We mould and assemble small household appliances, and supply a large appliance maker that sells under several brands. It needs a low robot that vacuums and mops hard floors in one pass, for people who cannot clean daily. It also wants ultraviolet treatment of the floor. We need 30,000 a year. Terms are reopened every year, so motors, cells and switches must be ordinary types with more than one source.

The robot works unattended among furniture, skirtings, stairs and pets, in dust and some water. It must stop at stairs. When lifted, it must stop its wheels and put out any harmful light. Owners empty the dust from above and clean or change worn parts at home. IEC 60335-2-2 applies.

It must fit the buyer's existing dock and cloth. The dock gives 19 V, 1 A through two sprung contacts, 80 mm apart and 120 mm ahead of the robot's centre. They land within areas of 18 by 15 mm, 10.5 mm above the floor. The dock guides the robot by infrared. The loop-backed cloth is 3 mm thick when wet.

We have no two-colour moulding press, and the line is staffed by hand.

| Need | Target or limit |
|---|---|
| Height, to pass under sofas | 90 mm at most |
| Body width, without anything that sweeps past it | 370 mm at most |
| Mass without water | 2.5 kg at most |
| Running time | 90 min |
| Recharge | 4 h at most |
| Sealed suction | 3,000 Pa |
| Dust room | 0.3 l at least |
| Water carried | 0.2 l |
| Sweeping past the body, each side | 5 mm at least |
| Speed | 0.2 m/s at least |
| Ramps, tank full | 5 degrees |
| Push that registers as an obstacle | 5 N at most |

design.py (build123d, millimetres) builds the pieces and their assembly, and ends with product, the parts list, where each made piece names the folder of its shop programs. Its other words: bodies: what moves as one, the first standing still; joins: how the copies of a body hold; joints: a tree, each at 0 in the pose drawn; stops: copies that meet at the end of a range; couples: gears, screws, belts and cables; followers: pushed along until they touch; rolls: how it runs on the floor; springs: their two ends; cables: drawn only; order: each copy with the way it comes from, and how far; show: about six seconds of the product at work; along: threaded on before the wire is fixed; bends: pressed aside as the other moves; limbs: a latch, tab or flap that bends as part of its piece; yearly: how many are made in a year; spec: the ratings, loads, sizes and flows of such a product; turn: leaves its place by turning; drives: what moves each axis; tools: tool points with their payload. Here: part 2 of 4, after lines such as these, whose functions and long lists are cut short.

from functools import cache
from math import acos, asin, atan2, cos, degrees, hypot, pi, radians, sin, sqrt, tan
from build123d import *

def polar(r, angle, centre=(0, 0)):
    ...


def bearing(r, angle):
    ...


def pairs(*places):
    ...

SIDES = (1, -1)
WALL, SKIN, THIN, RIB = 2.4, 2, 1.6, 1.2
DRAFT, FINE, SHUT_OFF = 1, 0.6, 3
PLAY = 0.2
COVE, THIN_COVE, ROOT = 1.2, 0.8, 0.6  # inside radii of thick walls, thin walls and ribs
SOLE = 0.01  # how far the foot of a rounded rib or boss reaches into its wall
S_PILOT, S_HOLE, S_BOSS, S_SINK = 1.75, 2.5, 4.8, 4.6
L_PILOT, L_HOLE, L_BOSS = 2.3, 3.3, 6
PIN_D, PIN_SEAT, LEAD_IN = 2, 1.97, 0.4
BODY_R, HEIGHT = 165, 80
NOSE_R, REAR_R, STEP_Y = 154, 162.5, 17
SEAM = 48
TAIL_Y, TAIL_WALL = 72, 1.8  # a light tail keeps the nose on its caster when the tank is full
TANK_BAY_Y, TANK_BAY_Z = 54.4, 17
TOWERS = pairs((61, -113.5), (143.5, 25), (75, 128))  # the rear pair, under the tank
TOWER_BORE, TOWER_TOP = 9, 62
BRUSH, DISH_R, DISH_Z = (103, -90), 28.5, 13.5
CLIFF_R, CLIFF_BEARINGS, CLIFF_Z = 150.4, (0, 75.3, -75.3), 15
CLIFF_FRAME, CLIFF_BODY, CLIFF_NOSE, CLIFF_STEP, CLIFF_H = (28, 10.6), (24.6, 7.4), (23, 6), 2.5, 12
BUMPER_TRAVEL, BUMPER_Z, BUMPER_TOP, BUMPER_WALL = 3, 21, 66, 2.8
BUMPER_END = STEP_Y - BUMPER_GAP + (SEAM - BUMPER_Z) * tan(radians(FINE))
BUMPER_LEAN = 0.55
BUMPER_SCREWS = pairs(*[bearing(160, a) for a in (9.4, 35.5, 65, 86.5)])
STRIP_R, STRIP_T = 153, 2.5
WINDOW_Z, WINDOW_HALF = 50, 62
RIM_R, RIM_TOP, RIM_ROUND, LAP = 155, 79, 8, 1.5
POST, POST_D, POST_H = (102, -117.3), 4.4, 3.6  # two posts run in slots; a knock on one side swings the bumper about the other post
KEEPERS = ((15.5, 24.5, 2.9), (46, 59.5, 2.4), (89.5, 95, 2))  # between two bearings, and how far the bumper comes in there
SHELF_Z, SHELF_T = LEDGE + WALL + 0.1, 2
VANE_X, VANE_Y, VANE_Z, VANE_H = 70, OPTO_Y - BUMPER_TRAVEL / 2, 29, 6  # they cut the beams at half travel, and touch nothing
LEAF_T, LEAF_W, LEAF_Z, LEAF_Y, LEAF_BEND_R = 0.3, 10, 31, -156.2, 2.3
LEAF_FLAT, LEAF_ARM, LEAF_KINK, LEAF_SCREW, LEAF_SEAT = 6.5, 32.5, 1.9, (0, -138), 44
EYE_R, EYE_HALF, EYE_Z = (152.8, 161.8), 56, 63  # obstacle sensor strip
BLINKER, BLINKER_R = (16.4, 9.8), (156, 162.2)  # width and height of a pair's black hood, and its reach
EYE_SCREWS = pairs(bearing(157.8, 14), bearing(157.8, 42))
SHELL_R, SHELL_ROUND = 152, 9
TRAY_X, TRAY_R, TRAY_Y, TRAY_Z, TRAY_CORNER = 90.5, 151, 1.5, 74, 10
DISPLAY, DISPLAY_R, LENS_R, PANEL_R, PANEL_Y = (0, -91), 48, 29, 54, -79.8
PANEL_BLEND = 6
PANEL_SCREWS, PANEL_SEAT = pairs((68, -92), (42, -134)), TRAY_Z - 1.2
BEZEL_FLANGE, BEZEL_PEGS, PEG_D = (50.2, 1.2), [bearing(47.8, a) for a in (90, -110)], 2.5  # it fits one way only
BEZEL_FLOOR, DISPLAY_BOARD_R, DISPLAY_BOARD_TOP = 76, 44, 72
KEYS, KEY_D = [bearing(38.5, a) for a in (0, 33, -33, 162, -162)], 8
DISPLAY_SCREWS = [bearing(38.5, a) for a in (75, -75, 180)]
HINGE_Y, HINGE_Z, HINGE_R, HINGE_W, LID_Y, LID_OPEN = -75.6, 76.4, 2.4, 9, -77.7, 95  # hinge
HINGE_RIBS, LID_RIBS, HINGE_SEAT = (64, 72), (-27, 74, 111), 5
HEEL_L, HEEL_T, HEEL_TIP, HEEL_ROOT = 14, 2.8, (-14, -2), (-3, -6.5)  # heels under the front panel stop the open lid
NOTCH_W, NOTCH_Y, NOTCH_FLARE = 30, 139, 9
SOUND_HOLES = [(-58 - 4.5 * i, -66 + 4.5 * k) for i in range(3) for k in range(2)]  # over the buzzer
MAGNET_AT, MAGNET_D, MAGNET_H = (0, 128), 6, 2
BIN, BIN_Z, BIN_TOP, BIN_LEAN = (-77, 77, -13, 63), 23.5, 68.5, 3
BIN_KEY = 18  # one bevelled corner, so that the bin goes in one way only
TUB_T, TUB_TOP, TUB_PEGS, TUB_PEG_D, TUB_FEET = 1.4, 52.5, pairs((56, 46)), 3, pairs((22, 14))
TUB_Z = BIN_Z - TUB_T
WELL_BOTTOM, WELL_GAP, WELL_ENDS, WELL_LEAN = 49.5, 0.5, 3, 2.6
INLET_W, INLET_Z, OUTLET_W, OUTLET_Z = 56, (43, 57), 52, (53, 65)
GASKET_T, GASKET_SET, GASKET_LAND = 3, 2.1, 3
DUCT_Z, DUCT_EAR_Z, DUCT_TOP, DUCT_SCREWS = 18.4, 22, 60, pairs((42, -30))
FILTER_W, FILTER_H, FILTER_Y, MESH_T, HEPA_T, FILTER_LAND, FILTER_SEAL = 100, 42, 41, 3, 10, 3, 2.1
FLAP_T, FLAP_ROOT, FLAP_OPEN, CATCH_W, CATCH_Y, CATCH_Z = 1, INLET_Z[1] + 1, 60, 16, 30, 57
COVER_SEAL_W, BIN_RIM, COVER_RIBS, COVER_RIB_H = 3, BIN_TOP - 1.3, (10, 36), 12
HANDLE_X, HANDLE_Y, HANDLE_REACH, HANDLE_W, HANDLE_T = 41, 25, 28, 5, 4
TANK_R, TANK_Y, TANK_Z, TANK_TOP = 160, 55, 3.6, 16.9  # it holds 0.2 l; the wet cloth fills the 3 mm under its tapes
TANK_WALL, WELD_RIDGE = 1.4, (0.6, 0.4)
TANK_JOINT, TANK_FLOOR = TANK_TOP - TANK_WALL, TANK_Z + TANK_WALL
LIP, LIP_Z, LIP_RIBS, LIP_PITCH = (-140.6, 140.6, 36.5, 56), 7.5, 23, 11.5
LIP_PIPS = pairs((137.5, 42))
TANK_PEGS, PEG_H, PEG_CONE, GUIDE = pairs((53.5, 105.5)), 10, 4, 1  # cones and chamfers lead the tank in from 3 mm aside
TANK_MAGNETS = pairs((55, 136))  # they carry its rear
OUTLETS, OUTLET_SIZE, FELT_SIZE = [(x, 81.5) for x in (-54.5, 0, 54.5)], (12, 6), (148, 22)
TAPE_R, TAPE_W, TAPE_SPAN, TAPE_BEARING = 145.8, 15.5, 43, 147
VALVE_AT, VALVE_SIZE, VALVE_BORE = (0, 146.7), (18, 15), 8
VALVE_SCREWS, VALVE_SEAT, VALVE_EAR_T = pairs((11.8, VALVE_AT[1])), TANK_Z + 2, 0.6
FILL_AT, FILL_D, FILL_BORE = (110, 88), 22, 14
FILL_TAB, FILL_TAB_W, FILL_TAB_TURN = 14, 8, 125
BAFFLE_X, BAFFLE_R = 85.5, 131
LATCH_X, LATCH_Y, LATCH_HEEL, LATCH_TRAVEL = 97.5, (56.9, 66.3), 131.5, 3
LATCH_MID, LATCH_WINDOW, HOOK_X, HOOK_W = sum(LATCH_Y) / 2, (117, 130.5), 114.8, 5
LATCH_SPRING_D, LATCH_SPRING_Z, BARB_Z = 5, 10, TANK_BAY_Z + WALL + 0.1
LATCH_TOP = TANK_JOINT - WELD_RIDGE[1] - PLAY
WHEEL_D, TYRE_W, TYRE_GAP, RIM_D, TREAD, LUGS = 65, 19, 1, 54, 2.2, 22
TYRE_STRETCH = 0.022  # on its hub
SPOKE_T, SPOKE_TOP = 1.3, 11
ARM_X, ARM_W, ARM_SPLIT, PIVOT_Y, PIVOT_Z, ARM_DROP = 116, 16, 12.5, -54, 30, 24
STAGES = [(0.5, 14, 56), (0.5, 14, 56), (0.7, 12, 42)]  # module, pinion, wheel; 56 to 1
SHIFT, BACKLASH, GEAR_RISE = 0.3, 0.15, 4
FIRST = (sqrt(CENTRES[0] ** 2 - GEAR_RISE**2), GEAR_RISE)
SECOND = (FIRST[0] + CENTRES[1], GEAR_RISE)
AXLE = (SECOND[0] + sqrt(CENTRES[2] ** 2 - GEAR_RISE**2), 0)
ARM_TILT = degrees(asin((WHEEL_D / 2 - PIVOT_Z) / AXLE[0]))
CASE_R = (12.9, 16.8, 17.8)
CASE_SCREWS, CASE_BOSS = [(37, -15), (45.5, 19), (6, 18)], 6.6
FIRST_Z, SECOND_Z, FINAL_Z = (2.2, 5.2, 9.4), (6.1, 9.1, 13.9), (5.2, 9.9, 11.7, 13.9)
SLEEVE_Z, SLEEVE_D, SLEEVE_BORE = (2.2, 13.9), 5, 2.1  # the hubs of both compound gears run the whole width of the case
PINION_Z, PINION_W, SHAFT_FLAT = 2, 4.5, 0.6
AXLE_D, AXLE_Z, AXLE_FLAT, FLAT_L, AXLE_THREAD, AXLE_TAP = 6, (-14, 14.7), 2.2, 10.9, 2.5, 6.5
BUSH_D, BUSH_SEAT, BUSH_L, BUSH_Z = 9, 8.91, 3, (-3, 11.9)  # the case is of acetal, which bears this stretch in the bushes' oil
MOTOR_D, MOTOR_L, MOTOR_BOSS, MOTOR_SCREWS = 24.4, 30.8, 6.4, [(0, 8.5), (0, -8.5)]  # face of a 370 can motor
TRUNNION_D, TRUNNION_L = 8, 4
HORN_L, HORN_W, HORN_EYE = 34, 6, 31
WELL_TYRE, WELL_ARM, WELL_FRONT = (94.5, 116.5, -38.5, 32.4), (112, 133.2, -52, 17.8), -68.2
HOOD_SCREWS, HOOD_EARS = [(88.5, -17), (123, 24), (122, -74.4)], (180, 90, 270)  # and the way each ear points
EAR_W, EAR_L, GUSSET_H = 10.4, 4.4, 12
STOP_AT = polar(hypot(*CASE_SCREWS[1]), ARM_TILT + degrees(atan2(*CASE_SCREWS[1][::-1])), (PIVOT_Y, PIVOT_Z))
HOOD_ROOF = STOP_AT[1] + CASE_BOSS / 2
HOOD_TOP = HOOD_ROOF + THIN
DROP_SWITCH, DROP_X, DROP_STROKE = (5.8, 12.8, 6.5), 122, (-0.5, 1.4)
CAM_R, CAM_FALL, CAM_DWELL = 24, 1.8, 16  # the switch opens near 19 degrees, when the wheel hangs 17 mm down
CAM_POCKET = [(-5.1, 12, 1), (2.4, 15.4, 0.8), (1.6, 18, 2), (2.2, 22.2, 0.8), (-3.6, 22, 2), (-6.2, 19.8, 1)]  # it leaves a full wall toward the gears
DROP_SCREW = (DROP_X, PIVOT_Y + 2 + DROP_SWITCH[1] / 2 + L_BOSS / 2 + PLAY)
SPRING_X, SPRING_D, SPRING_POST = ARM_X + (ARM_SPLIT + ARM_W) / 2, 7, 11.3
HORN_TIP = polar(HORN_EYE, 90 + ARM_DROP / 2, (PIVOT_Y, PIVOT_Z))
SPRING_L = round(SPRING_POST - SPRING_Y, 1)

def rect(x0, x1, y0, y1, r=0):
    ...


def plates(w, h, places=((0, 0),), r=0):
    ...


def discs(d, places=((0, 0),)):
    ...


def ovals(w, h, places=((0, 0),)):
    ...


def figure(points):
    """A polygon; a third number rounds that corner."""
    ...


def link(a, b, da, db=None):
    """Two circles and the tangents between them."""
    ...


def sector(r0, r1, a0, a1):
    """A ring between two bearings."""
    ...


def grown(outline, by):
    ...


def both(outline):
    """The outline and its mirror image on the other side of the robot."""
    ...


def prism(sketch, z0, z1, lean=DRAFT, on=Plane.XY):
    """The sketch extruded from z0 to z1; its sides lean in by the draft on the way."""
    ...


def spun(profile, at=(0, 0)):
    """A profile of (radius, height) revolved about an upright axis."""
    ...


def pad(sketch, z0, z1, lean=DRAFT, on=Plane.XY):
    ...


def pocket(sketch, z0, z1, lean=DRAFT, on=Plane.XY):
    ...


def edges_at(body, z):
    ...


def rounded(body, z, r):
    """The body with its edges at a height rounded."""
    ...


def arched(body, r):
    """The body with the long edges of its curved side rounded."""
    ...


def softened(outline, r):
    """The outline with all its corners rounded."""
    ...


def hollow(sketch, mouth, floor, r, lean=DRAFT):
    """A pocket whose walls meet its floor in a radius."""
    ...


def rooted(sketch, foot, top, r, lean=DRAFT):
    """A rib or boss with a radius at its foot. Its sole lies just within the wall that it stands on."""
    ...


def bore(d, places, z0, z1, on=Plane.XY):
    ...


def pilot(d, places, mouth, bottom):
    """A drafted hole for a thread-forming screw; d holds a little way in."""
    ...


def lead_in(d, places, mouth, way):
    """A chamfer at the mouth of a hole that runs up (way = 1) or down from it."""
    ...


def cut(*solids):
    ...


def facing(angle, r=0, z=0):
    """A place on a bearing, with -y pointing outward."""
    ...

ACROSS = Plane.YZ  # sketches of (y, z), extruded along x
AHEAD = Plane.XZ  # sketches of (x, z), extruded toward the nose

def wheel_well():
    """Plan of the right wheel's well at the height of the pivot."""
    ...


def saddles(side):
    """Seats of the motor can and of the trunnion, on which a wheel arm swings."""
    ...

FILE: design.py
# Bumper


def bumper_wall(z0, z1):
    """The bumper's wall all round between two heights, with the tongue that the rim laps."""
    lean = lambda z: (z - BUMPER_Z) * tan(radians(BUMPER_LEAN))
    inner, outer = BODY_R - BUMPER_WALL, BODY_R
    tongue = inner + lean(z1) + 0.92
    return spun([(inner + lean(z0), z0), (outer - lean(z0), z0), (outer - lean(z1), z1), (tongue, z1), (tongue, z1 + LAP), (inner + lean(z1), z1 + LAP), (inner + lean(z1), z1)])


def behind_bumper(z0=BUMPER_Z, lean=FINE):
    return prism(rect(-BODY_R - 5, BODY_R + 5, BUMPER_END, BODY_R + 5), z0, HEIGHT + 1, -lean)


def behind_rim():
    return behind_bumper(BUMPER_TOP - 9, SHUT_OFF)


def vane_plan():
    return both(rect(VANE_X - THIN / 2, VANE_X + THIN / 2, -sqrt((BODY_R - BUMPER_WALL + 1) ** 2 - VANE_X**2), VANE_Y))


def shelf_plan():
    """Ledges inside the bumper that lie on the keepers of the chassis."""
    return both(Sketch() + [sector(NOSE_R + 0.4 + comes_in, BODY_R - BUMPER_WALL + 1, a0, a1) for a0, a1, comes_in in KEEPERS])


def window_notch(gap=0):
    return prism(sector(NOSE_R, BODY_R + 5, gap - WINDOW_HALF, WINDOW_HALF - gap), WINDOW_Z, BUMPER_TOP + 3, -DRAFT)


@cache
def make_bumper():
    with BuildPart() as bumper:
        pad(discs(S_BOSS, BUMPER_SCREWS), BUMPER_Z, BUMPER_Z + 7)
        for x, y in BUMPER_SCREWS:
            pad(link((x, y), (x * 1.016, y * 1.016), 2.4), BUMPER_Z, BUMPER_Z + 6.5)
        add(bumper_wall(BUMPER_Z, BUMPER_TOP))
        pad(shelf_plan(), SHELF_Z, SHELF_Z + SHELF_T, 0)
        pad(both(rect(NOSE_R + 2.6, BODY_R - 2, BUMPER_END - WALL, BUMPER_END + 1)), SHELF_Z + 1, BUMPER_TOP, FINE)
        cut(behind_bumper(), window_notch())
        pad(vane_plan(), VANE_Z, VANE_Z + VANE_H)
        pilot(S_PILOT, BUMPER_SCREWS, BUMPER_Z, BUMPER_Z + 7)
    return bumper.part


@cache
def make_bumper_window():
    with BuildPart() as window:
        add(bumper_wall(WINDOW_Z, BUMPER_TOP))
        add(prism(sector(NOSE_R, BODY_R + 5, 0.15 - WINDOW_HALF, WINDOW_HALF - 0.15), WINDOW_Z, BUMPER_TOP + 3, FINE), mode=Mode.INTERSECT)
    return window.part


@cache
def make_bumper_rim():
    outer = BODY_R - (BUMPER_TOP - BUMPER_Z) * tan(radians(BUMPER_LEAN))
    section = [(outer, BUMPER_TOP), (outer - 0.2, RIM_TOP, RIM_ROUND), (RIM_R, RIM_TOP, 0.8), (RIM_R, RIM_TOP - WALL), (outer - 0.2 - WALL, RIM_TOP - WALL, RIM_ROUND - WALL),
               (outer - WALL, BUMPER_TOP + LAP + 0.1), (outer - 0.95, BUMPER_TOP + LAP + 0.1), (outer - 0.95, BUMPER_TOP)]
    with BuildPart() as rim:
        add(spun(section))
        cut(behind_rim())
        pad(discs(S_BOSS + 0.2, EYE_SCREWS), RIM_TOP - 1.2, EYE_Z, FINE)
        pilot(S_PILOT, EYE_SCREWS, EYE_Z, RIM_TOP - 4.5)
    return rim.part


@cache
def make_bumper_strip():
    low = BUMPER_Z - STRIP_T
    swept = lambda outline: outline + Pos(0, -BUMPER_TRAVEL) * outline
    with BuildPart() as strip:
        add(spun([(STRIP_R, low, 0.6), (BODY_R, low, 1.8), (BODY_R, BUMPER_Z), (STRIP_R, BUMPER_Z)]))
        pocket(both(figure([(0, BUMPER_END - 6), (STRIP_R, BUMPER_END - 6), (STRIP_R + 6, BUMPER_END), (BODY_R + 2, BUMPER_END), (BODY_R + 2, BODY_R + 2), (0, BODY_R + 2)])), low, BUMPER_Z, 0)
        for a in CLIFF_BEARINGS:
            room = 3.2 if a else 1.4  # the ends also swing sideways
            pocket(swept(facing(a, CLIFF_R) * plates(CLIFF_FRAME[0] + room, CLIFF_FRAME[1] + room, r=3.5)), low, BUMPER_Z, 0)
        pocket(both(link(BRUSH, (BRUSH[0], BRUSH[1] - BUMPER_TRAVEL), 33)), low, BUMPER_Z, 0)
        pad(discs(POST_D, pairs(POST)), BUMPER_Z, BUMPER_Z + POST_H, FINE)
        chamfer(strip.edges().group_by(Axis.Z)[-1], LEAD_IN)
        bore(S_HOLE, BUMPER_SCREWS, low, BUMPER_Z)
        bore(S_SINK, BUMPER_SCREWS, low, low + 1.2)
    return strip.part


@cache
def make_sensor_hood():
    """Two black cells, which reach to the bumper's window. z = 0 on the board."""
    (width, height), (r0, r1) = BLINKER, BLINKER_R
    with BuildPart() as hood:
        pad(rect(-width / 2, width / 2, -BODY_R, -r0), 0, -height, FINE)
        add(prism(discs(2 * r1), 0, -height, SHUT_OFF), mode=Mode.INTERSECT)
        hollow(both(rect(RIB / 2, width / 2 - RIB, -BODY_R, -r0 - RIB, THIN_COVE)), 0, RIB - height, ROOT, FINE)
    return hood.part


@cache
def make_bumper_spring():
    """A leaf with two arms kinked forward, drawn as the bumper holds them back, and a tab for its screw; y = 0 on its back, z = 0 at its lower edge."""
    tip = polar(LEAF_ARM, -LEAF_KINK, (LEAF_FLAT, 0))
    seat, reach = LEAF_SEAT - LEAF_Z, LEAF_SCREW[1] - LEAF_Y
    with BuildPart() as leaf:
        pad(both(figure([(0, 0), (LEAF_FLAT, 0, 5 + LEAF_T), tip, (tip[0], tip[1] - LEAF_T), (LEAF_FLAT, -LEAF_T, 5), (0, -LEAF_T)])), 0, LEAF_W, 0)
        tab = [(0, 1), (0, seat, LEAF_BEND_R), (reach + 4, seat), (reach + 4, seat + LEAF_T), (-LEAF_T, seat + LEAF_T, LEAF_BEND_R + LEAF_T), (-LEAF_T, 1)]
        pad(figure(tab), -LEAF_W / 2, LEAF_W / 2, 0, ACROSS)
        bore(S_HOLE, [(0, reach)], seat - 1, seat + 1)
    return leaf.part


# Top shell, display and lid


def crown_tail(t, bottom, y, r):
    """The top shell's wider rear half from y on, t inside its skin, with a radius round the front."""
    rear = [(0, bottom), (REAR_R - t, bottom), (REAR_R - 0.5 - t, HEIGHT - t, SHELL_ROUND - t), (0, HEIGHT - t)]
    with BuildPart(mode=Mode.PRIVATE) as body:
        add(spun(rear))
        add(prism(rect(-BODY_R, BODY_R, y, BODY_R + 5), bottom, HEIGHT), mode=Mode.INTERSECT)
        if r:
            fillet(body.faces().sort_by(Axis.Y)[0].edges().sort_by(Axis.Z)[1:], r)
    return body.part


@cache
def crown(t, bottom=SEAM):
    """The top shell's outer body, t inside its skin."""
    front = [(0, bottom), (SHELL_R - t, bottom), (SHELL_R - 0.4 - t, HEIGHT - t, 1), (0, HEIGHT - t)]
    with BuildPart() as body:
        add(crown_tail(t, bottom, STEP_Y + t, THIN_COVE if t == SKIN else 0))
        add(spun(front))
        if not t:
            fillet([e for e in body.edges() if e.geom_type == GeomType.ELLIPSE and e.length > 25 and abs(e.center().X) < SHELL_R], THIN_COVE)
    return body.part


def tray(gap=0):
    """The sunk band that takes the front panel and the lid."""
    with BuildSketch(mode=Mode.PRIVATE) as plan:
        add(discs(2 * (TRAY_R - gap), [(0, TRAY_Y)]) & rect(gap - TRAY_X, TRAY_X - gap, -BODY_R, BODY_R))
        fillet(plan.vertices().group_by(Axis.Y)[0], TRAY_CORNER - gap)
    return plan.sketch


def bin_plan(by=0, ends=0):
    x0, x1, y0, y1, r = BIN[0] - by - ends, BIN[1] + by + ends, BIN[2] - by, BIN[3] + by, 8 + by
    key = BIN_KEY + ends + by * (2 - sqrt(2))
    return figure([(x0, y0, r), (x1, y0, r), (x1, y1 - key, r), (x1 - key, y1, r), (x0, y1, r)])


def well(by, bottom):
    """The bin's well, or what lies so far outside it."""
    return prism(bin_plan(WELL_GAP + by, WELL_ENDS), TRAY_Z, bottom, WELL_LEAN)


def opened(point):
    """Where a point of the lid, given from its pivot, lies when the lid is open."""
    return polar(hypot(*point), degrees(atan2(point[1], point[0])) + LID_OPEN)


def heel_pits(by=0):
    """The two pits in which the lid's heels swing. Their rear walls are its stops."""
    tip, root = Vector(opened(HEEL_TIP)), Vector(opened(HEEL_ROOT))
    stop = [tuple(tip + (root - tip) * share)[:2] for share in (-0.3, 0.35)]
    side = discs(2 * HEEL_L + 1.4) & figure([(-20, -1), (-20, stop[0][1]), *stop, (11, -4.6), (11.2, -1)])
    ends = both(rect(TRAY_X - HINGE_W - 1 - by, TRAY_X - 0.2 + by, -BODY_R, 0))
    return prism(Pos(HINGE_Y, HINGE_Z) * (grown(side, by) if by else side), -BODY_R, BODY_R, 0, ACROSS) & prism(ends, TRAY_Z + THIN_COVE, SEAM, FINE)


@cache
def shell_openings():
    """Notches of the top shell that widen downward."""
    notch = lambda outline, z: prism(outline, z, WELL_BOTTOM - 1, -SHUT_OFF)
    return [
        notch(plates(INLET_W + 2 * GASKET_LAND + 1, 8, [(0, BIN[2])]), DUCT_TOP + 0.6),
        notch(plates(OUTLET_W + 2 * GASKET_LAND + 1.6, 8, [(0, BIN[3])]), OUTLET_Z[1] + GASKET_LAND + 0.6),
        prism(sector(SHELL_R - WALL - 1, SHELL_R + 1, -EYE_HALF - 11, EYE_HALF + 11), EYE_Z + 2, SEAM - 1, -SHUT_OFF),
    ]


@cache
def make_top_shell():
    under, (front, rear) = TRAY_Z - WALL, (rect(-BODY_R, BODY_R, STEP_Y + WALL + 1, end) for end in (-BODY_R, BODY_R))
    with BuildPart() as shell:
        for wall, roof, half in ((TAIL_WALL, HEIGHT - TAIL_WALL, rear), (WALL, HEIGHT - SKIN, front)):
            part = prism(half, 0, HEIGHT, 0)
            add([body & part for body in rooted(grown(tray(), wall), roof, TRAY_Z - wall, THIN_COVE)])
            add([body & part for body in rooted(bin_plan(WELL_GAP + THIN - wall * tan(radians(WELL_LEAN)), WELL_ENDS), TRAY_Z - wall, WELL_BOTTOM, THIN_COVE, WELL_LEAN)])
        brow = prism(grown(tray(), WALL - 0.2) & rect(-BODY_R, BODY_R, -BODY_R, DISPLAY[1]), under + 0.4, under - 2, 0)
        add(brow - rounded(prism(discs(2 * (SHELL_R - SKIN - 0.3)), under + SOLE, under - 3, -DRAFT), under + SOLE, THIN_COVE))
        for (x, y), roof in zip(TOWERS, (under, under, *[HEIGHT - TAIL_WALL] * 2, *[TRAY_Z - TAIL_WALL] * 2)):
            add(rooted(discs(L_BOSS + 2 * (roof - TOWER_TOP) * tan(radians(FINE)), [(x, y)]), roof, TOWER_TOP, THIN_COVE, FINE))
        pad(both(rect(TRAY_X + 1, TRAY_X + HINGE_SEAT, HINGE_Y - 4, HINGE_Y + 4)), HEIGHT - 0.8, under)
        pad(discs(MAGNET_D + 3, [MAGNET_AT]), TRAY_Z, TRAY_Z - MAGNET_H - 1.4, 0)
        pad(discs(S_BOSS + 3.4, PANEL_SCREWS), TRAY_Z, PANEL_SEAT - THIN, 0)
        for rows, roof in (((-90, -55, -20), HEIGHT - SKIN), ((40, 75), HEIGHT - TAIL_WALL)):
            add(rooted(plates(80, RIB, pairs(*[(TRAY_X + 41, y) for y in rows])), roof, under, 0.5, FINE))
        add(rooted(plates(2 * TRAY_X, RIB, [(0, y) for y in (84, 114)]), TRAY_Z - TAIL_WALL, under - 2.4, 0.5, FINE))
        add(crown(SKIN / 2), mode=Mode.INTERSECT)
        add(crown(0) - crown(SKIN, SEAM - 1) - crown_tail(TAIL_WALL, SEAM - 1, STEP_Y + WALL, 3))
        add(heel_pits(THIN))
        fillet([e for e in edges_at(shell.part, under).filter_by(Axis.Y) if abs(e.center().Y - HINGE_Y) < 2 and 2 * HEEL_L - 1 < e.length < 3 * HEEL_L], ROOT)
        hollow(tray(), HEIGHT + 1, TRAY_Z, THIN_COVE, FINE)
        cut(well(0, WELL_BOTTOM), arched(heel_pits(), ROOT), *shell_openings())
        bore(2 * DISPLAY_BOARD_R + 2, [DISPLAY], under, TRAY_Z)
        pocket(Pos(*DISPLAY) * discs(PEG_D + PLAY, BEZEL_PEGS), under, TRAY_Z, 0)
        bore(S_BOSS + PLAY, PANEL_SCREWS, PANEL_SEAT, TRAY_Z)
        bore(S_HOLE, PANEL_SCREWS, PANEL_SEAT - THIN, PANEL_SEAT)
        bore(MAGNET_D + 0.1, [MAGNET_AT], TRAY_Z - MAGNET_H, TRAY_Z)
        pocket(discs(2.5, SOUND_HOLES), TRAY_Z, under)
        # The hinge's bores go on through the side walls, behind the bumper's rim, so that a punch drives the pins in or right through
        bore(PIN_D + PLAY, [(HINGE_Y, HINGE_Z)], -BODY_R, BODY_R, ACROSS)
        for x, y in TOWERS:
            pilot(L_PILOT, [(x, y)], TOWER_TOP, TRAY_Z - 1.6 if abs(x) < TRAY_X else HEIGHT - TAIL_WALL)
    return shell.part


@cache
def make_front_panel():
    """Its four bosses are piloted in the shell and screwed from below; a ring clamps the bezel's flange."""
    under, (flange_r, flange_t) = HEIGHT - WALL, BEZEL_FLANGE
    with BuildSketch(mode=Mode.PRIVATE) as outline:
        add((tray(0.4) & rect(-BODY_R, BODY_R, -BODY_R, PANEL_Y)) + discs(2 * PANEL_R, [DISPLAY]))
        fillet([outline.vertices().sort_by_distance((side * PANEL_R, PANEL_Y, 0))[0] for side in SIDES], PANEL_BLEND)
    plan, heels = outline.sketch, both(rect(TRAY_X - HINGE_W - 1.5, TRAY_X, HINGE_Y - HEEL_L - 1, HINGE_Y))
    with BuildPart() as panel:
        pad(plan, under, HEIGHT, 0)
        pad(grown(plan, -1.6) - grown(plan, -1.6 - RIB) - heels, under, TRAY_Z)
        pad(plates(RIB, 22, pairs((PANEL_SCREWS[0][0], PANEL_SCREWS[0][1] - 12.5))), under, TRAY_Z)
        pad(discs(2 * flange_r - 1.6, [DISPLAY]), under, TRAY_Z + flange_t, 0)
        pad(discs(S_BOSS, PANEL_SCREWS), PANEL_SEAT, under, -FINE)
        pilot(S_PILOT, PANEL_SCREWS, PANEL_SEAT, HEIGHT - 1.8)
        pocket(discs(2 * DISPLAY_R + 0.3, [DISPLAY]), HEIGHT, TRAY_Z, -DRAFT)
    return panel.part


@cache
def make_lid():
    under, edge, ribs_z = HEIGHT - SKIN, TRAY_X - 0.5, TRAY_Z + 0.4
    relief = figure([(0, LID_Y), (PANEL_R + 3.5, LID_Y), (PANEL_R + 1.6, HINGE_Y + 3.5), (PANEL_R - 9, HINGE_Y + 15), (0, HINGE_Y + 15)])
    plan = (tray(0.5) & rect(-BODY_R, BODY_R, LID_Y, BODY_R)) - discs(2 * PANEL_R + 1.8, [DISPLAY]) - both(relief)
    finger = figure([(-NOTCH_W / 2, NOTCH_Y, 5), (NOTCH_W / 2, NOTCH_Y, 5), (NOTCH_W / 2 + NOTCH_FLARE, SHELL_R + 3), (-NOTCH_W / 2 - NOTCH_FLARE, SHELL_R + 3)])
    # Each knuckle is a hub between two cheeks, which run forward as the heel and back into a spine
    heel_top, skin, nose = HEIGHT - WALL - PLAY - HINGE_Z, under + 0.1 - HINGE_Z, LID_Y - HINGE_Y
    cheek = Pos(HINGE_Y, HINGE_Z) * figure([(-HEEL_L + 0.2, heel_top), HEEL_TIP, HEEL_ROOT, (4, HEEL_ROOT[1]), (10, ribs_z - HINGE_Z), (30, skin), (nose, skin), (nose, heel_top)])
    cheeks = (edge - HINGE_W + HEEL_T / 2, edge - HEEL_T / 2 - 0.1)
    with BuildPart() as lid:
        pad(plan - finger, under, HEIGHT, 0)
        fillet(lid.edges().filter_by(Axis.X).group_by(Axis.Y)[0].group_by(Axis.Z)[-1], 1.5)
        add(prism(cheek, -BODY_R, BODY_R, 0, ACROSS) & prism(plates(HEEL_T, 60, pairs(*[(x, HINGE_Y + 10) for x in cheeks])), under + 0.1, SEAM, FINE))
        hub = figure([(nose, skin), (nose + 0.1, -HINGE_R, 1.5), (HINGE_R, -HINGE_R, 1.5), (HINGE_R + 0.2, skin)])
        for side in SIDES:
            pad(Pos(HINGE_Y, HINGE_Z) * hub, side * cheeks[0], side * cheeks[1], 0, ACROSS)
        spines = [rect(x - RIB / 2, x + RIB / 2, HINGE_Y + 4, end) for xs, end in ((HINGE_RIBS, LID_RIBS[1]), (cheeks, LID_RIBS[2])) for x in xs]
        pad(both(Sketch() + spines), under, ribs_z, FINE)
        pad(plates(2 * cheeks[1], RIB, [(0, y) for y in LID_RIBS]), under, under - 2.8, 0)
        pad(plates(RIB, 8, pairs((30, 138))), under, TRAY_Z)
        pad(discs(MAGNET_D + 2.6, [MAGNET_AT]), under, TRAY_Z + 0.3)
        bore(MAGNET_D + 0.1, [MAGNET_AT], TRAY_Z, TRAY_Z + 0.3 + MAGNET_H)
        pocket(discs(MAGNET_D - 1, [MAGNET_AT]), TRAY_Z + MAGNET_H, under)
        bore(PIN_SEAT, [(HINGE_Y, HINGE_Z)], -TRAY_X, TRAY_X, ACROSS)
        for side in SIDES:
            pocket(discs(PIN_SEAT + 0.5, [(HINGE_Y, HINGE_Z)]), side * edge, side * (edge - 0.6), 30, ACROSS)
    return lid.part


@cache
def make_display_bezel():
    """Two bright rings on a floor that carries the key ring, the lens and the display board. Its bosses earth the plating on the board."""
    glass, low, (flange_r, flange_t) = HEIGHT - WALL, BEZEL_FLOOR, BEZEL_FLANGE
    with BuildPart() as bezel:
        add(spun([(LENS_R - 2, low), (DISPLAY_R - WALL, low), (DISPLAY_R - WALL, TRAY_Z), (flange_r, TRAY_Z), (flange_r, TRAY_Z + flange_t), (DISPLAY_R, TRAY_Z + flange_t),
                  (DISPLAY_R - 0.1, HEIGHT, 0.6), (DISPLAY_R - WALL, HEIGHT), (DISPLAY_R - WALL, glass),
                  (LENS_R + WALL, glass), (LENS_R + WALL, HEIGHT, 0.5), (LENS_R, HEIGHT, 0.5), (LENS_R, glass), (LENS_R - 2, glass)]))
        pad(discs(S_BOSS, DISPLAY_SCREWS), low, DISPLAY_BOARD_TOP)
        pilot(S_PILOT, DISPLAY_SCREWS, DISPLAY_BOARD_TOP, glass)
        pad(discs(PEG_D, BEZEL_PEGS), TRAY_Z, TRAY_Z - SKIN)
        bore(KEY_D + 4, KEYS, low, glass)
    return bezel.part


@cache
def make_key_ring():
    with BuildPart() as ring:
        pad(discs(2 * (DISPLAY_R - WALL) - PLAY) - discs(2 * (LENS_R + WALL) + PLAY), 0, WALL)
    return ring.part


@cache
def make_display_lens():
    with BuildPart() as lens:
        pad(discs(2 * LENS_R - PLAY), 0, WALL)
    return lens.part


# Water tank


def tank_plan():
    with BuildSketch(mode=Mode.PRIVATE) as plan:
        add(discs(2 * TANK_R) & rect(-BODY_R, BODY_R, TANK_Y, BODY_R))
        fillet(plan.vertices().group_by(Axis.Y)[0], 5)
    return plan.sketch


def latch_way(by=0):
    """The dry corner in which the right latch slides."""
    y0, y1, heel = LATCH_Y[0] - PLAY - by, LATCH_Y[1] + PLAY + by, LATCH_HEEL - LATCH_TRAVEL - 0.3 - by * 0.4
    return figure([(BAFFLE_X + 1 - by, y0), (BODY_R, y0), (BODY_R, y1 + BODY_R - heel), (heel, y1), (BAFFLE_X + 1 - by, y1)])


def water_room():
    return (discs(2 * (TANK_R - TANK_WALL)) & rect(-BODY_R, BODY_R, TANK_Y + TANK_WALL, BODY_R)) - both(latch_way(TANK_WALL))


def tape_plan(by=0):
    """A hook tape about the body's centre, on the bearing of the nose."""
    with BuildSketch(mode=Mode.PRIVATE) as plan:
        SlotArc(Edge.make_three_point_arc(*[bearing(TAPE_R, a) for a in (-TAPE_SPAN / 2, 0, TAPE_SPAN / 2)]), TAPE_W + 2 * by)
    return plan.sketch


def latch_window():
    """Where the latch shows through the floor, which keeps a ledge and a tongue under the spring."""
    (y0, y1), (x0, x1) = LATCH_Y, LATCH_WINDOW
    return (figure([(LATCH_X, y0 + 0.6), (BODY_R, y0 + 0.6), (BODY_R, y1 - 0.6 + BODY_R - LATCH_HEEL), (LATCH_HEEL, y1 - 0.6), (LATCH_X, y1 - 0.6)]) & discs(2 * TANK_R - 5)) - rect(x0, x1 - 0.5, y0, LATCH_MID + 2.5)


def latch_ways():
    post = rect(LATCH_WINDOW[0], LATCH_WINDOW[0] + THIN, LATCH_MID - 2.5, LATCH_MID + 2.5)
    return rounded(prism(both(latch_way()), TANK_FLOOR, TANK_TOP, -FINE), TANK_FLOOR, 0.4) - prism(both(post), TANK_FLOOR, TANK_TOP, FINE)


def valve_plan(by=0):
    """The valve's pad and its two ears, about its centre."""
    return plates(VALVE_SIZE[0] + 2 * by, VALVE_SIZE[1] + 2 * by, r=5 + by) + ovals(2 * VALVE_SCREWS[0][0] + 4.4 + 2 * by, 4.4 + 2 * by)


@cache
def make_tank_base():
    """A sharp ridge runs round the top of the water's wall, for the ultrasonic horn to melt."""
    # The top is drawn standing on the ridge, before it sinks by the ridge's height
    waist, valve, (ridge_w, ridge_h) = LIP_Z + TANK_WALL, Pos(*VALVE_AT), WELD_RIDGE
    ramp = figure([(LIP[2] + 2, LIP_Z + 0.1), (TANK_Y + 0.5, LIP_Z + 0.1), (TANK_Y + 0.5, TANK_Z + 1.4), (LIP[2] + 2, LIP_Z - 0.4)])
    with BuildPart() as tank:
        pad(tank_plan(), waist, TANK_Z, 3)
        fillet(tank.edges().group_by(Axis.Z)[0], 1.2)
        pad(tank_plan(), waist, TANK_JOINT - ridge_h, FINE)
        pad(rect(*LIP[:3], LIP[3] + 6, 4), LIP_Z, waist, 0)
        rib = prism(ramp, -0.5, 0.5, 0, ACROSS)
        with GridLocations(LIP_PITCH, 0, LIP_RIBS, 1):
            add(rib)
        pad(discs(2.4, LIP_PIPS), LIP_Z, LIP_Z - 0.8, 15)
        add(rooted(rect(LIP[0] + 1.5, LIP[1] - 1.5, TANK_Y, TANK_Y + 1), waist, waist + 1, THIN_COVE, FINE))
        hollow(softened(water_room(), 1), TANK_JOINT, TANK_FLOOR, THIN_COVE)
        cut(latch_ways())
        pocket(both(latch_window()), TANK_Z, TANK_FLOOR, 0)
        # Baffles, and the seats of wicks and valve
        add(rooted(plates(RIB, 28, pairs((BAFFLE_X, 82))) + both(sector(BAFFLE_R, BAFFLE_R + RIB, 141, 179)), TANK_FLOOR, TANK_JOINT - 2, ROOT, FINE))
        pad(ovals(OUTLET_SIZE[0] + 2.6, OUTLET_SIZE[1] + 2.6, OUTLETS), TANK_FLOOR, TANK_FLOOR + 1.2, 0)
        pad(valve * valve_plan(PLAY + TANK_WALL), TANK_FLOOR, VALVE_SEAT + TANK_WALL, 0)
        pad(discs(VALVE_BORE + 3, [VALVE_AT]), TANK_FLOOR, VALVE_SEAT + 3.2)
        pad(discs(S_BOSS, VALVE_SCREWS), TANK_FLOOR, VALVE_SEAT + 7.6)
        pocket(plates(FELT_SIZE[0] + 0.4, FELT_SIZE[1] + 0.4, OUTLETS[1:2], 1), TANK_Z, TANK_Z + 0.4, 0)
        pocket(both(Rot(0, 0, TAPE_BEARING) * tape_plan(PLAY)), TANK_Z, TANK_Z + 0.4, 0)
        pocket(valve * both(link((0, 0), (VALVE_SCREWS[0][0], 0), VALVE_SIZE[1] - 1, 7.5)), TANK_Z, TANK_Z + 0.4, 0)
        pocket(valve * valve_plan(PLAY), TANK_Z, VALVE_SEAT, 0)
        pilot(S_PILOT, VALVE_SCREWS, VALVE_SEAT, VALVE_SEAT + 6.3)
        pocket(ovals(*OUTLET_SIZE, OUTLETS), TANK_Z, TANK_FLOOR, 0)
        bore(1.2, OUTLETS, TANK_Z, TANK_FLOOR + 2)
        bore(VALVE_BORE, [VALVE_AT], TANK_Z, VALVE_SEAT + 4)
        pad(grown(water_room(), (TANK_WALL + ridge_w) / 2) - grown(water_room(), (TANK_WALL - ridge_w) / 2), TANK_JOINT - ridge_h, TANK_JOINT, 30)
    return tank.part


@cache
def make_tank_top():
    room = grown(water_room(), -0.15)
    recess = lambda by: discs(FILL_D + by, [FILL_AT]) + link(FILL_AT, polar(FILL_TAB + 5, FILL_TAB_TURN, FILL_AT), FILL_TAB_W + by)
    with BuildPart() as top:
        pad(grown(tank_plan(), -0.06), TANK_JOINT, TANK_TOP, 0)
        pad(room - grown(room, -1), TANK_JOINT, TANK_JOINT - 1.5, 0)
        pad(recess(4) + discs(MAGNET_D + 3, TANK_MAGNETS), TANK_JOINT, TANK_JOINT - THIN, 0)
        r, tip, neck = TOWER_BORE / 2 - PLAY, TANK_TOP + PEG_H, TANK_TOP + PEG_H - PEG_CONE
        add([spun([(0, TANK_TOP), (r, TANK_TOP), (r - 0.1, neck), (r - 2.2, tip), (0, tip)], at) for at in TANK_PEGS])
        cut(*[spun([(0, TANK_JOINT), (r - TANK_WALL, TANK_JOINT), (r - TANK_WALL - 0.1, neck - 0.4), (r - 3, tip - TANK_WALL), (0, tip - TANK_WALL)], at) for at in TANK_PEGS])
        pocket(recess(1), TANK_JOINT, TANK_TOP, 0)
        bore(MAGNET_D + 0.1, TANK_MAGNETS, TANK_BAY_Z - MAGNET_H, TANK_TOP)
        bore(FILL_BORE, [FILL_AT], TANK_JOINT - THIN, TANK_TOP)
        pocket(both(rect(HOOK_X - LATCH_TRAVEL - 0.3, LATCH_WINDOW[0] + 2.3, LATCH_MID - HOOK_W / 2 - 0.3, LATCH_MID + HOOK_W / 2 + 0.3)), TANK_JOINT, TANK_TOP, 0)
    return top.part


def hook_flanks():
    return prism(rect(HOOK_X - 1, LATCH_WINDOW[0] + 3, LATCH_MID - HOOK_W / 2, LATCH_MID + HOOK_W / 2), LATCH_TOP, LATCH_TOP + 10, SHUT_OFF)


def spring_room():
    """The window of the right latch, which runs on up under the barb, flush with the hook's flanks."""
    (x0, x1), y0, y1 = (LATCH_WINDOW[0], LATCH_WINDOW[1] + 0.1), LATCH_MID - 3, LATCH_MID + 3
    window = prism(figure([(x0, y0, 0.4), (x1, y0, THIN_COVE), (x1, y1, THIN_COVE), (x0, y1, 0.4)]), TANK_FLOOR, BARB_Z, FINE)
    return window & (prism(discs(2 * BODY_R), TANK_FLOOR, LATCH_TOP, 0) + hook_flanks())


@cache
def make_right_latch():
    (y0, y1), (x0, x1) = LATCH_Y, LATCH_WINDOW
    low, high = TANK_FLOOR + 0.1, LATCH_TOP
    with BuildSketch(mode=Mode.PRIVATE) as plan:
        add(figure([(LATCH_X, y0), (BODY_R, y0), (BODY_R, y1 + BODY_R - LATCH_HEEL), (LATCH_HEEL, y1), (LATCH_X, y1)]) & discs(2 * TANK_R + 1))
        fillet(plan.vertices(), 1.5)
    cores = grown(plan.sketch, -THIN) - rect(HOOK_X - 0.4, x1 + THIN + 0.6, y0, y1 + 5)
    tip, half = BARB_Z + 4, HOOK_W / 2
    hook = figure([(HOOK_X, high), (x0 + 2.05, high), (x0 + 2, BARB_Z + 0.6), (x0 - 1, tip), (HOOK_X + 0.15, tip)])
    nose = Pos(LATCH_MID, 0) * both(figure([(0, high), (half, high), (half, tip - 2.6), (half - 0.3 - GUIDE, tip), (0, tip)]))
    with BuildPart() as latch:
        pad(hook, -LATCH_MID - HOOK_W, -LATCH_MID + HOOK_W, 0, AHEAD)
        add(prism(nose, 0, BODY_R, 0, ACROSS) & hook_flanks(), mode=Mode.INTERSECT)
        pad(plan.sketch, low, high, FINE)
        hollow(softened(cores, 1), high, low + THIN, THIN_COVE, FINE)
        cut(spring_room())
    return latch.part

@cache
def make_left_latch():
    return mirror(make_right_latch(), Plane.YZ)


@cache
def make_fill_plug():
    """A hollow bung with a tab to pull it by."""
    r = FILL_BORE / 2
    with BuildPart() as plug:
        add(spun([(0, 0), (r - 1.6, 0), (r - 1.6, -4), (r - 0.4, -4), (r + 0.35, -3), (r + 0.35, 0), (FILL_D / 2, 0), (FILL_D / 2, TANK_WALL), (0, TANK_WALL)]))
        pad(link((0, 0), polar(FILL_TAB, FILL_TAB_TURN), FILL_TAB_W), 0, TANK_WALL, 0)
    return plug.part


@cache
def make_air_valve():
    """A pad with two ears and a hollow nipple, whose pinhole lets air in as the water seeps out."""
    r, face = VALVE_BORE / 2, TANK_Z - 0.6 - VALVE_SEAT
    with BuildPart() as valve:
        pad(plates(*VALVE_SIZE, r=5), 0, face, 0)
        pad(valve_plan(), 0, -VALVE_EAR_T, 0)
        add(spun([(0, 0), (r + 0.25, 0), (r + 0.25, 3.3), (r + 0.55, 3.5), (1.6, 8), (0, 8)]))
        cut(spun([(0, face), (r - 1.2, face), (r - 1.4, 3.6), (0.8, 6.8), (0.5, 6.8), (0.5, 8), (0, 8)]))
        bore(S_HOLE, pairs((VALVE_SCREWS[0][0], 0)), face, 0)
    return valve.part


def die_cut(outline, thickness):
    with BuildPart() as sheet:
        pad(outline, 0, thickness, 0)
    return sheet.part


def make_felt_strip():
    return die_cut(plates(*FELT_SIZE, r=1) - ovals(OUTLET_SIZE[0] + 1, OUTLET_SIZE[1] + 1, [(x, 0) for x, y in OUTLETS]), 1)


def make_wick():
    return die_cut(ovals(OUTLET_SIZE[0] + 0.3, OUTLET_SIZE[1] + 0.3), 2)


def make_hook_tape():
    return die_cut(Pos(0, TAPE_R) * tape_plan(), 1)


# Wheel modules


def gear_outline(module, teeth, shift):
    """Involute teeth of 20 degrees, one of them centred on +x."""
    pitch, pressure = module * teeth / 2, radians(20)
    base, tip, root = pitch * cos(pressure), pitch + module * (1 + shift), pitch - module * (1.25 - shift)
    involute = lambda a: tan(a) - a
    thick = module * (pi / 2 + 2 * shift * tan(pressure) - BACKLASH / 2)
    half = lambda r: degrees(thick / 2 / pitch + involute(pressure) - involute(acos(min(base / r, 1))))
    start = max(base, root)
    radii = (start, 0.6 * start + 0.4 * tip, tip)
    edges = []
    for k in range(teeth):
        at, step = 360 * k / teeth, 360 / teeth
        for side in SIDES:
            edges.append(Edge.make_three_point_arc(*[polar(r, at + side * half(r)) for r in radii]))
            if root < base:
                edges.append(Edge.make_line(polar(root, at + side * half(base)), polar(base, at + side * half(base))))
        edges.append(Edge.make_line(polar(tip, at - half(tip)), polar(tip, at + half(tip))))
        edges.append(Edge.make_line(polar(root, at + half(start)), polar(root, at + step - half(start))))
    face = Face(Wire(edges))
    return face if face.normal_at().Z > 0 else -face


def pinion_outline(stage):
    return gear_outline(STAGES[stage][0], STAGES[stage][1], SHIFT)


def wheel_outline(stage):
    return gear_outline(STAGES[stage][0], STAGES[stage][2], -SHIFT)


def meshed(stage, a, b, turn):
    """The angle of a stage's wheel at b when its pinion at a stands at turn."""
    module, pinion, wheel = STAGES[stage]
    way = degrees(atan2(b[1] - a[1], b[0] - a[0]))
    return way + 180 - pinion / wheel * (turn - way) + 180 / wheel


FIRST_TURN = meshed(0, (0, 0), FIRST, 0)
SECOND_TURN = meshed(1, FIRST, SECOND, FIRST_TURN)
FINAL_TURN = meshed(2, SECOND, AXLE, SECOND_TURN)


@cache
def make_motor_pinion():
    with BuildPart() as pinion:
        extrude(pinion_outline(0), PINION_W)
        pocket(discs(PIN_D - 0.06) - rect(SHAFT_FLAT - 0.03, PIN_D, -PIN_D, PIN_D), 0, PINION_W, 0)
    return pinion.part


def compound_gear(stage, levels):
    """A stage's wheel with the next stage's pinion on it."""
    wheel_w, length = levels[1] - levels[0], levels[2] - levels[0]
    bottom, top = (z - levels[0] for z in SLEEVE_Z)
    module, _, teeth = STAGES[stage]
    with BuildPart() as gear:
        extrude(wheel_outline(stage), wheel_w)
        extrude(Pos(0, 0, wheel_w) * pinion_outline(stage + 1), length - wheel_w)
        pocket(discs(module * teeth - 5) - discs(SLEEVE_D + 0.6), 0, 1.2, 0)
        pad(discs(SLEEVE_D), *((length, top) if top > length else (0, bottom)))
        bore(SLEEVE_BORE, [(0, 0)], bottom, top)
    return gear.part


@cache
def make_first_gear():
    return compound_gear(0, FIRST_Z)


@cache
def make_second_gear():
    return compound_gear(1, SECOND_Z)


@cache
def make_final_gear():
    hub, face, web, top = (z - FINAL_Z[0] for z in FINAL_Z)
    with BuildPart() as gear:
        extrude(Pos(0, 0, face) * wheel_outline(2), top - face)
        pad(discs(AXLE_D + 2.4), face, hub)
        bore(STAGES[2][0] * STAGES[2][2] - 6, [(0, 0)], web, top)
        bore(AXLE_D - 0.08, [(0, 0)], hub, top)
        lead_in(AXLE_D, [(0, 0)], hub, 1)
    return gear.part


@cache
def case_lobes(t):
    """The outlines round the three gear stages."""
    pivot, middle, end = (2 * (r - t) for r in CASE_R)
    return [link((0, 0), FIRST, pivot, middle), link(FIRST, SECOND, middle - 0.1), discs(end, [AXLE])]


def case_plan(t):
    """The gear case seen along the axle, t inside its outline."""
    with BuildSketch(mode=Mode.PRIVATE) as plan:
        add(case_lobes(t))
        if not t:
            add(discs(CASE_BOSS, CASE_SCREWS))
    return plan.sketch


def cam_plan():
    """Holds the drop switch in over sills and rugs, and lets it out near the end of the arm's swing."""
    upright = 90 - ARM_TILT
    crest, foot = Vector(polar(CAM_R, upright + CAM_DWELL)), Vector(polar(CAM_R - CAM_FALL, upright + ARM_DROP))
    beyond = tuple(crest + crest - foot)[:2]
    return discs(2 * CAM_R) & figure([(0, 0), CASE_SCREWS[2], polar(CAM_R + 2, upright - 6), beyond, tuple(foot)[:2], polar(10, upright + 42)])


@cache
def make_right_gear_case():
    with BuildPart() as case:
        pad(case_plan(0) + cam_plan(), ARM_SPLIT, 0, FINE)
        hollow(figure(CAM_POCKET), ARM_SPLIT, THIN, ROOT, FINE)
        for lobe in case_lobes(THIN):
            hollow(lobe, ARM_SPLIT, THIN, ROOT, FINE)
        pad(discs(S_BOSS, CASE_SCREWS), ARM_SPLIT, THIN / 2, -FINE)
        pad(discs(SLEEVE_D + 0.4, [FIRST, SECOND]), THIN, SLEEVE_Z[0] - PLAY, 0)
        add(rooted(discs(AXLE_D + 5, [AXLE]), THIN, FINAL_Z[0] - PLAY, ROOT))
        add(rooted(discs(BUSH_D + 3.6, [AXLE]), 0, BUSH_Z[0], ROOT, 0))
        bore(BUSH_SEAT, [AXLE], BUSH_Z[0], BUSH_Z[0] + BUSH_L)
        lead_in(BUSH_SEAT, [AXLE], BUSH_Z[0], 1)
        pocket(discs(AXLE_D + 0.6, [AXLE]), BUSH_Z[0] + BUSH_L, FINAL_Z[0], -FINE)
        bore(PIN_SEAT, [FIRST, SECOND], 0, ARM_SPLIT)
        bore(MOTOR_BOSS + 0.1, [(0, 0)], 0, THIN)
        bore(2.8, MOTOR_SCREWS, 0, THIN)
        pilot(S_PILOT, CASE_SCREWS, ARM_SPLIT, THIN)
    return case.part


@cache
def make_right_gear_cover():
    ceiling = ARM_W - THIN
    lean = 90 + ARM_DROP / 2 - ARM_TILT
    horn = link((0, 0), polar(HORN_L - HORN_W / 2, lean), HORN_W) + figure([(0, 0), (CASE_SCREWS[2][0], CASE_SCREWS[2][1] + 2), polar(22.5, lean)])
    with BuildPart() as cover:
        pad(case_plan(0) + horn, ARM_SPLIT, ARM_W)
        pocket(case_plan(THIN) - discs(CASE_BOSS + 0.4, CASE_SCREWS), ARM_SPLIT, ceiling, 0)
        spigots = rect(-20, 5, -6, 6) + rect(FIRST[0] + 2, SECOND[0] - 4, -30, 30)
        pad((case_plan(THIN - 0.2) - case_plan(THIN + 1.4)) & spigots, ceiling, ARM_SPLIT, 0)
        pad((case_plan(THIN + 0.1) - case_plan(THIN + 1.4)) & spigots, ARM_SPLIT, ARM_SPLIT - 1, 0)
        pad(discs(SLEEVE_D + 0.4, [FIRST, SECOND]), ceiling, SLEEVE_Z[1] + PLAY, 0)
        pad(discs(BUSH_D + 3.4, [AXLE]), ceiling, BUSH_Z[1], 0)
        pad(discs(TRUNNION_D + 4), ARM_W, ARM_W + 0.8, 0)
        pad(discs(TRUNNION_D), ARM_W + 0.8, ARM_W + 0.8 + 3, 0)
        pocket(discs(TRUNNION_D - 3.4), ceiling, ARM_W + 2.2)
        bore(BUSH_SEAT, [AXLE], BUSH_Z[1], BUSH_Z[1] + BUSH_L)
        lead_in(BUSH_SEAT, [AXLE], BUSH_Z[1], 1)
        bore(PIN_D + 0.06, [FIRST, SECOND], 0, ARM_W)
        lead_in(PIN_D + 0.06, [FIRST, SECOND], SLEEVE_Z[1] + PLAY, 1)
        pocket(discs(S_HOLE, CASE_SCREWS), ARM_SPLIT, ARM_W, -DRAFT)
        pocket(discs(S_SINK, CASE_SCREWS), ARM_SPLIT + THIN, ARM_W, -DRAFT)
        pocket(discs(2, [polar(HORN_EYE, 90 + ARM_DROP / 2 - ARM_TILT)]), ARM_SPLIT, ARM_W, -DRAFT)
    return cover.part


@cache
def make_left_gear_case():
    return mirror(make_right_gear_case(), Plane.XY)


@cache
def make_left_gear_cover():
    return mirror(make_right_gear_cover(), Plane.XY)


@cache
def make_axle_bush():
    with BuildPart() as bush:
        pad(discs(BUSH_D) - discs(AXLE_D + 0.06), 0, BUSH_L, 0)
    return bush.part


@cache
def make_axle():
    """Knurled under the final gear; a flat and a tapped hole take the wheel."""
    z0, z1 = AXLE_Z
    with BuildPart() as axle:
        pad(discs(AXLE_D), z0, z1, 0)
        chamfer(axle.edges().filter_by(GeomType.CIRCLE), 0.4)
        pocket(rect(AXLE_FLAT, AXLE_D, -AXLE_D, AXLE_D), z0, z0 + FLAT_L, 0)
        drilled = z0 + AXLE_TAP + 2
        cut(spun([(0, z0), (AXLE_THREAD / 2, z0), (AXLE_THREAD / 2, z0 + AXLE_TAP), (1.025, z0 + AXLE_TAP), (1.025, drilled), (0, drilled + 0.6)]))
    return axle.part


def rim_outline(by=0):
    keys = [Rot(0, 0, a) * plates(RIM_D + 1.6, 1.6) for a in (0, 60, 120)]
    with BuildSketch(mode=Mode.PRIVATE) as plan:
        add([discs(RIM_D + 2 * by), *keys])
    return plan.sketch


@cache
def make_wheel_hub():
    """A drum, closed on the inboard side at z = 0."""
    seat = AXLE_Z[0] + TYRE_GAP + TYRE_W
    web, end = THIN + 0.2, seat + FLAT_L - PLAY
    with BuildPart() as hub:
        pad(rim_outline(), 0, TYRE_W, -FINE)
        drum = prism(discs(RIM_D - 2 * THIN) - discs(AXLE_D + 4.4), web, TYRE_W, -FINE)
        cut(drum & prism(discs(WHEEL_D), SPOKE_TOP, TYRE_W, 0))
        bays = softened(discs(RIM_D - 2 * THIN) - discs(AXLE_D + 4.4) - [Rot(0, 0, a) * plates(RIM_D, SPOKE_T) for a in (30, 90, 150)], 1)
        cut(rounded(prism(bays, web, SPOKE_TOP, -FINE), web, THIN_COVE))
        bore(AXLE_D + 4.4, [(0, 0)], end, TYRE_W)
        pocket(discs(6.4), 0, seat - 2.5)
        pocket(discs(AXLE_D + 0.06) - rect(AXLE_FLAT + 0.03, AXLE_D, -AXLE_D, AXLE_D), seat, end, -FINE)
        bore(2.8, [(0, 0)], 0, seat)
    return hub.part


@cache
def tread_grooves(side):
    """They run in from the outboard (side = 1) or the inboard flank, in turn, to just past the middle."""
    r, middle = WHEEL_D / 2, TYRE_W / 2
    groove = prism(rect(r - TREAD, r + 1, -1.7, 1.7), middle + side * middle, middle - side * 1.5)
    return [Rot(0, 0, 360 / LUGS * (k + (side > 0) / 2)) * groove for k in range(LUGS)]


@cache
def make_tyre():
    with BuildPart() as tyre:
        pad(discs(WHEEL_D), TYRE_W / 2, 0, FINE)
        pad(discs(WHEEL_D), TYRE_W / 2, TYRE_W, FINE)
        pocket(rim_outline(-TYRE_STRETCH * RIM_D / 2), 0, TYRE_W, -FINE)
        cut(*tread_grooves(1), *tread_grooves(-1))
    return tyre.part


def horn_slot():
    """Its rear end stops the arm when the wheel has dropped."""
    lean, rise = radians(ARM_DROP / 2), HOOD_TOP - PIVOT_Z
    return rect(ARM_X + ARM_SPLIT - 0.6, ARM_X + ARM_W + 0.6, PIVOT_Y - HORN_L * sin(lean) - HORN_W / 2 - 0.6, PIVOT_Y + (rise - THIN) * tan(lean) + HORN_W / 2 / cos(lean) + THIN * tan(lean))


def post_window():
    """Leaves the post a barb, under which the spring is hooked."""
    return prism(rect(SPRING_X - 2.3, SPRING_X + 2.3, SPRING_POST + 3.2, SPRING_POST + 6), HOOD_ROOF - 0.1, HORN_TIP[1] + 1.5, SHUT_OFF)


@cache
def hood_ear():
    """It points along +x from the wall. Two gussets let it bear a foot on the robot."""
    root, tip, top = -5.7, EAR_L, WALL + GUSSET_H
    with BuildPart() as ear:
        pad(figure([(root, 0), (tip, 0), (tip, WALL), (-tip, top), (root, top)]), -EAR_W, EAR_W, 0, AHEAD)
        add(prism(plates(20, EAR_W), 0, top, FINE), mode=Mode.INTERSECT)
        cut(rounded(prism(plates(20, EAR_W - 2 * THIN), WALL, top, -FINE), WALL, ROOT))
    return ear.part


@cache
def make_right_wheel_hood():
    x0, x1, y0, y1 = WELL_TYRE
    arch = lambda by: prism(discs(y1 - y0 + 2 + 2 * by, [((y0 + y1) / 2, PIVOT_Z)]), 0, BODY_R, 0, ACROSS)
    tyre_room = lambda by: prism(rect(x0 - by, x1 + by, y0 - by - 2, y1 + by + 2), PIVOT_Z, HEIGHT, FINE) & arch(by) & prism(grown(wheel_well(), by + 0.01), PIVOT_Z, HEIGHT, FINE)
    arm_plan = wheel_well() & rect(WELL_ARM[0] + 0.3, BODY_R, -BODY_R, WELL_ARM[3] - 0.1)
    switch = plates(DROP_SWITCH[0] + PLAY, DROP_SWITCH[1] + PLAY, [(DROP_X, PIVOT_Y + 2)])
    post = figure([(SPRING_POST, HOOD_TOP - 1), (SPRING_POST + 5.4, HOOD_TOP - 1), (SPRING_POST + 5.3, HORN_TIP[1] + 4), (SPRING_POST + 0.15, HORN_TIP[1] + 4)])
    with BuildPart() as hood:
        add(tyre_room(THIN))
        pad(grown(arm_plan, THIN), PIVOT_Z, HOOD_TOP, FINE)
        fillet([e for e in edges_at(hood.part, HOOD_TOP) if e.length > 30 and e.center().X < x1 + WALL], THIN_COVE)
        add([Pos(*at, PIVOT_Z) * Rot(0, 0, way) * hood_ear() for at, way in zip(HOOD_SCREWS, HOOD_EARS)])
        pad(plates(TRUNNION_L - 1, TRUNNION_D + 4, [(WELL_ARM[1] + 1.5, PIVOT_Y)]), PIVOT_Z, PIVOT_Z + 7)
        cut(arched(tyre_room(0), THIN_COVE), rounded(prism(arm_plan, PIVOT_Z, HOOD_ROOF, FINE), HOOD_ROOF, ROOT), *saddles(1))
        # Pad over the arm's stop, nest and screw boss of the drop switch, post of the spring
        pad(rect(x1 + 1, WELL_ARM[1] + 0.8, STOP_AT[0] - 9, STOP_AT[0] + 9), HOOD_TOP - 0.5, HOOD_TOP + 0.8, 0)
        pad(grown(switch, 1.5) - switch, HOOD_TOP - 0.5, HOOD_TOP + 2.4, 0)
        pad(discs(L_BOSS + 0.1, [DROP_SCREW]), HOOD_TOP - 0.5, HOOD_TOP + DROP_SWITCH[2], 0.52)
        add(prism(post, SPRING_X - 2, SPRING_X + 2, 0, ACROSS) & prism(plates(3.2, 20, [(SPRING_X, SPRING_POST)]), HOOD_TOP - 1, HEIGHT))
        cut(post_window())
        pocket(horn_slot(), HOOD_ROOF - 0.1, HOOD_TOP, 0)
        bore(3, [(DROP_X, PIVOT_Y)], HOOD_ROOF, HOOD_TOP)
        pilot(L_PILOT, [DROP_SCREW], HOOD_TOP + DROP_SWITCH[2], HOOD_ROOF)
        bore(L_HOLE, HOOD_SCREWS, PIVOT_Z, PIVOT_Z + WALL)
    return hood.part


@cache
def make_left_wheel_hood():
    return mirror(make_right_wheel_hood(), Plane.YZ)


def coil(outer, wire, length):
    with BuildPart() as spring:
        pad(discs(outer) - discs(outer - 2 * wire), 0, length, 0)
    return spring.part


def make_wheel_spring():
    return coil(SPRING_D, 0.7, SPRING_L)


def make_latch_spring():
    return coil(LATCH_SPRING_D, 0.5, LATCH_WINDOW[1] - LATCH_WINDOW[0] - THIN)


# Dust bin and air path


def bin_wall(end, out=0):
    """The leaning outer face of the bin's front (end = -1) or rear wall, or a plane out from it; y runs up it from the floor."""
    y = BIN[2 + (end > 0)] - end * BIN_TOP * tan(radians(BIN_LEAN))
    return Plane((0, y, 0), (-end, 0, 0), (0, end * cos(radians(BIN_LEAN)), -sin(radians(BIN_LEAN)))).offset(out)


def mouth(width, heights, by=0):
    return rect(-width / 2 - by, width / 2 + by, heights[0] - by, heights[1] + by, 2 + by)


def bin_windows(out=1):
    """Inlet and outlet, from inside the bin to so far outside it."""
    return [prism(mouth(INLET_W, INLET_Z, -0.1), -BIN[2] - 3.5, -BIN[2] + out, -3, AHEAD), prism(mouth(OUTLET_W, OUTLET_Z, -0.1), -BIN[3] + 3, -BIN[3] - out, -3, AHEAD)]


@cache
def make_bin():
    floor, half, back = BIN_Z + THIN, FILTER_W / 2 + 0.3, FILTER_Y + MESH_T + HEPA_T + FILTER_SEAL
    front, lip = FILTER_Y - 0.1, half - FILTER_LAND - 0.8
    guide = figure([(half - 3, front - 1.5), (half + 1.5, front - 1.5, 1.5), (half + 1.5, BIN[3]), (half, BIN[3]), (half, back + 1.5, ROOT), (lip, back + 1.5), (lip, back), (half, back, ROOT), (half, front, ROOT), (half - 3, front)])
    room = prism(bin_plan(-THIN), BIN_TOP, floor, BIN_LEAN) - prism(both(guide), floor, BIN_TOP, 0.52)
    room = room.fillet(ROOT, [e for e in room.edges() if e.length > 40 and e.center().Y > back + 3 and abs(e.center().X) < half + 2 and e not in edges_at(room, floor) + edges_at(room, BIN_TOP)])
    with BuildPart() as box:
        add(rounded(prism(bin_plan(), BIN_TOP, BIN_Z, BIN_LEAN), BIN_Z, 3))
        cut(rounded(room, floor, ROOT - 0.1))
        add(rooted(rect(-half, half, back, back + 1.5), floor, floor + FILTER_LAND, ROOT, 0.52))
        pocket(rect(-half + 0.2, half - 0.2, front + 0.05, back - FILTER_SEAL), floor, floor + 1, 0)  # the filters' frames stand flat
        pad(plates(2, CATCH_W, pairs((BIN[1], CATCH_Y))), BIN_TOP, CATCH_Z)
        pocket(bin_plan(5), BIN_RIM, BIN_TOP, 0)
        cut(*bin_windows())
    return box.part


def tub_notches():
    """They pass the collars of the two ducts."""
    mouths = ((INLET_W, INLET_Z, BIN[2]), (OUTLET_W, OUTLET_Z, BIN[3]))
    return [prism(plates(width + 2 * GASKET_LAND + 1.2, 10, [(0, y)]), heights[0] - GASKET_LAND - 0.4, TUB_TOP + 1, -SHUT_OFF) for width, heights, y in mouths]


@cache
def make_bin_tub():
    """Closes the bin's well over the lamp and its inverter, and catches what is spilt. It laps the skirt of the top shell."""
    def basin(by, floor, r):
        body = well(THIN + 0.3 + by, floor)
        return body.fillet(r, body.edges().group_by(Axis.Z)[0])

    with BuildPart() as tub:
        add(basin(TUB_T, TUB_Z, 2 + TUB_T))
        cut(basin(0, BIN_Z, 2), *tub_notches())
        pocket(bin_plan(10), TUB_TOP, HEIGHT, 0)
        pad(discs(8 + 2 * TUB_T, [(0, HANDLE_Y)]), TUB_Z, TUB_Z - 0.7, 0)
        bore(8, [(0, HANDLE_Y)], BIN_Z - 0.7, BIN_Z)  # clears the mark of the bin's sprue
        pad(discs(TUB_PEG_D + 0.06, TUB_PEGS), TUB_Z, TUB_Z - 5, FINE)
        chamfer(tub.edges().group_by(Axis.Z)[0], LEAD_IN)
    return tub.part
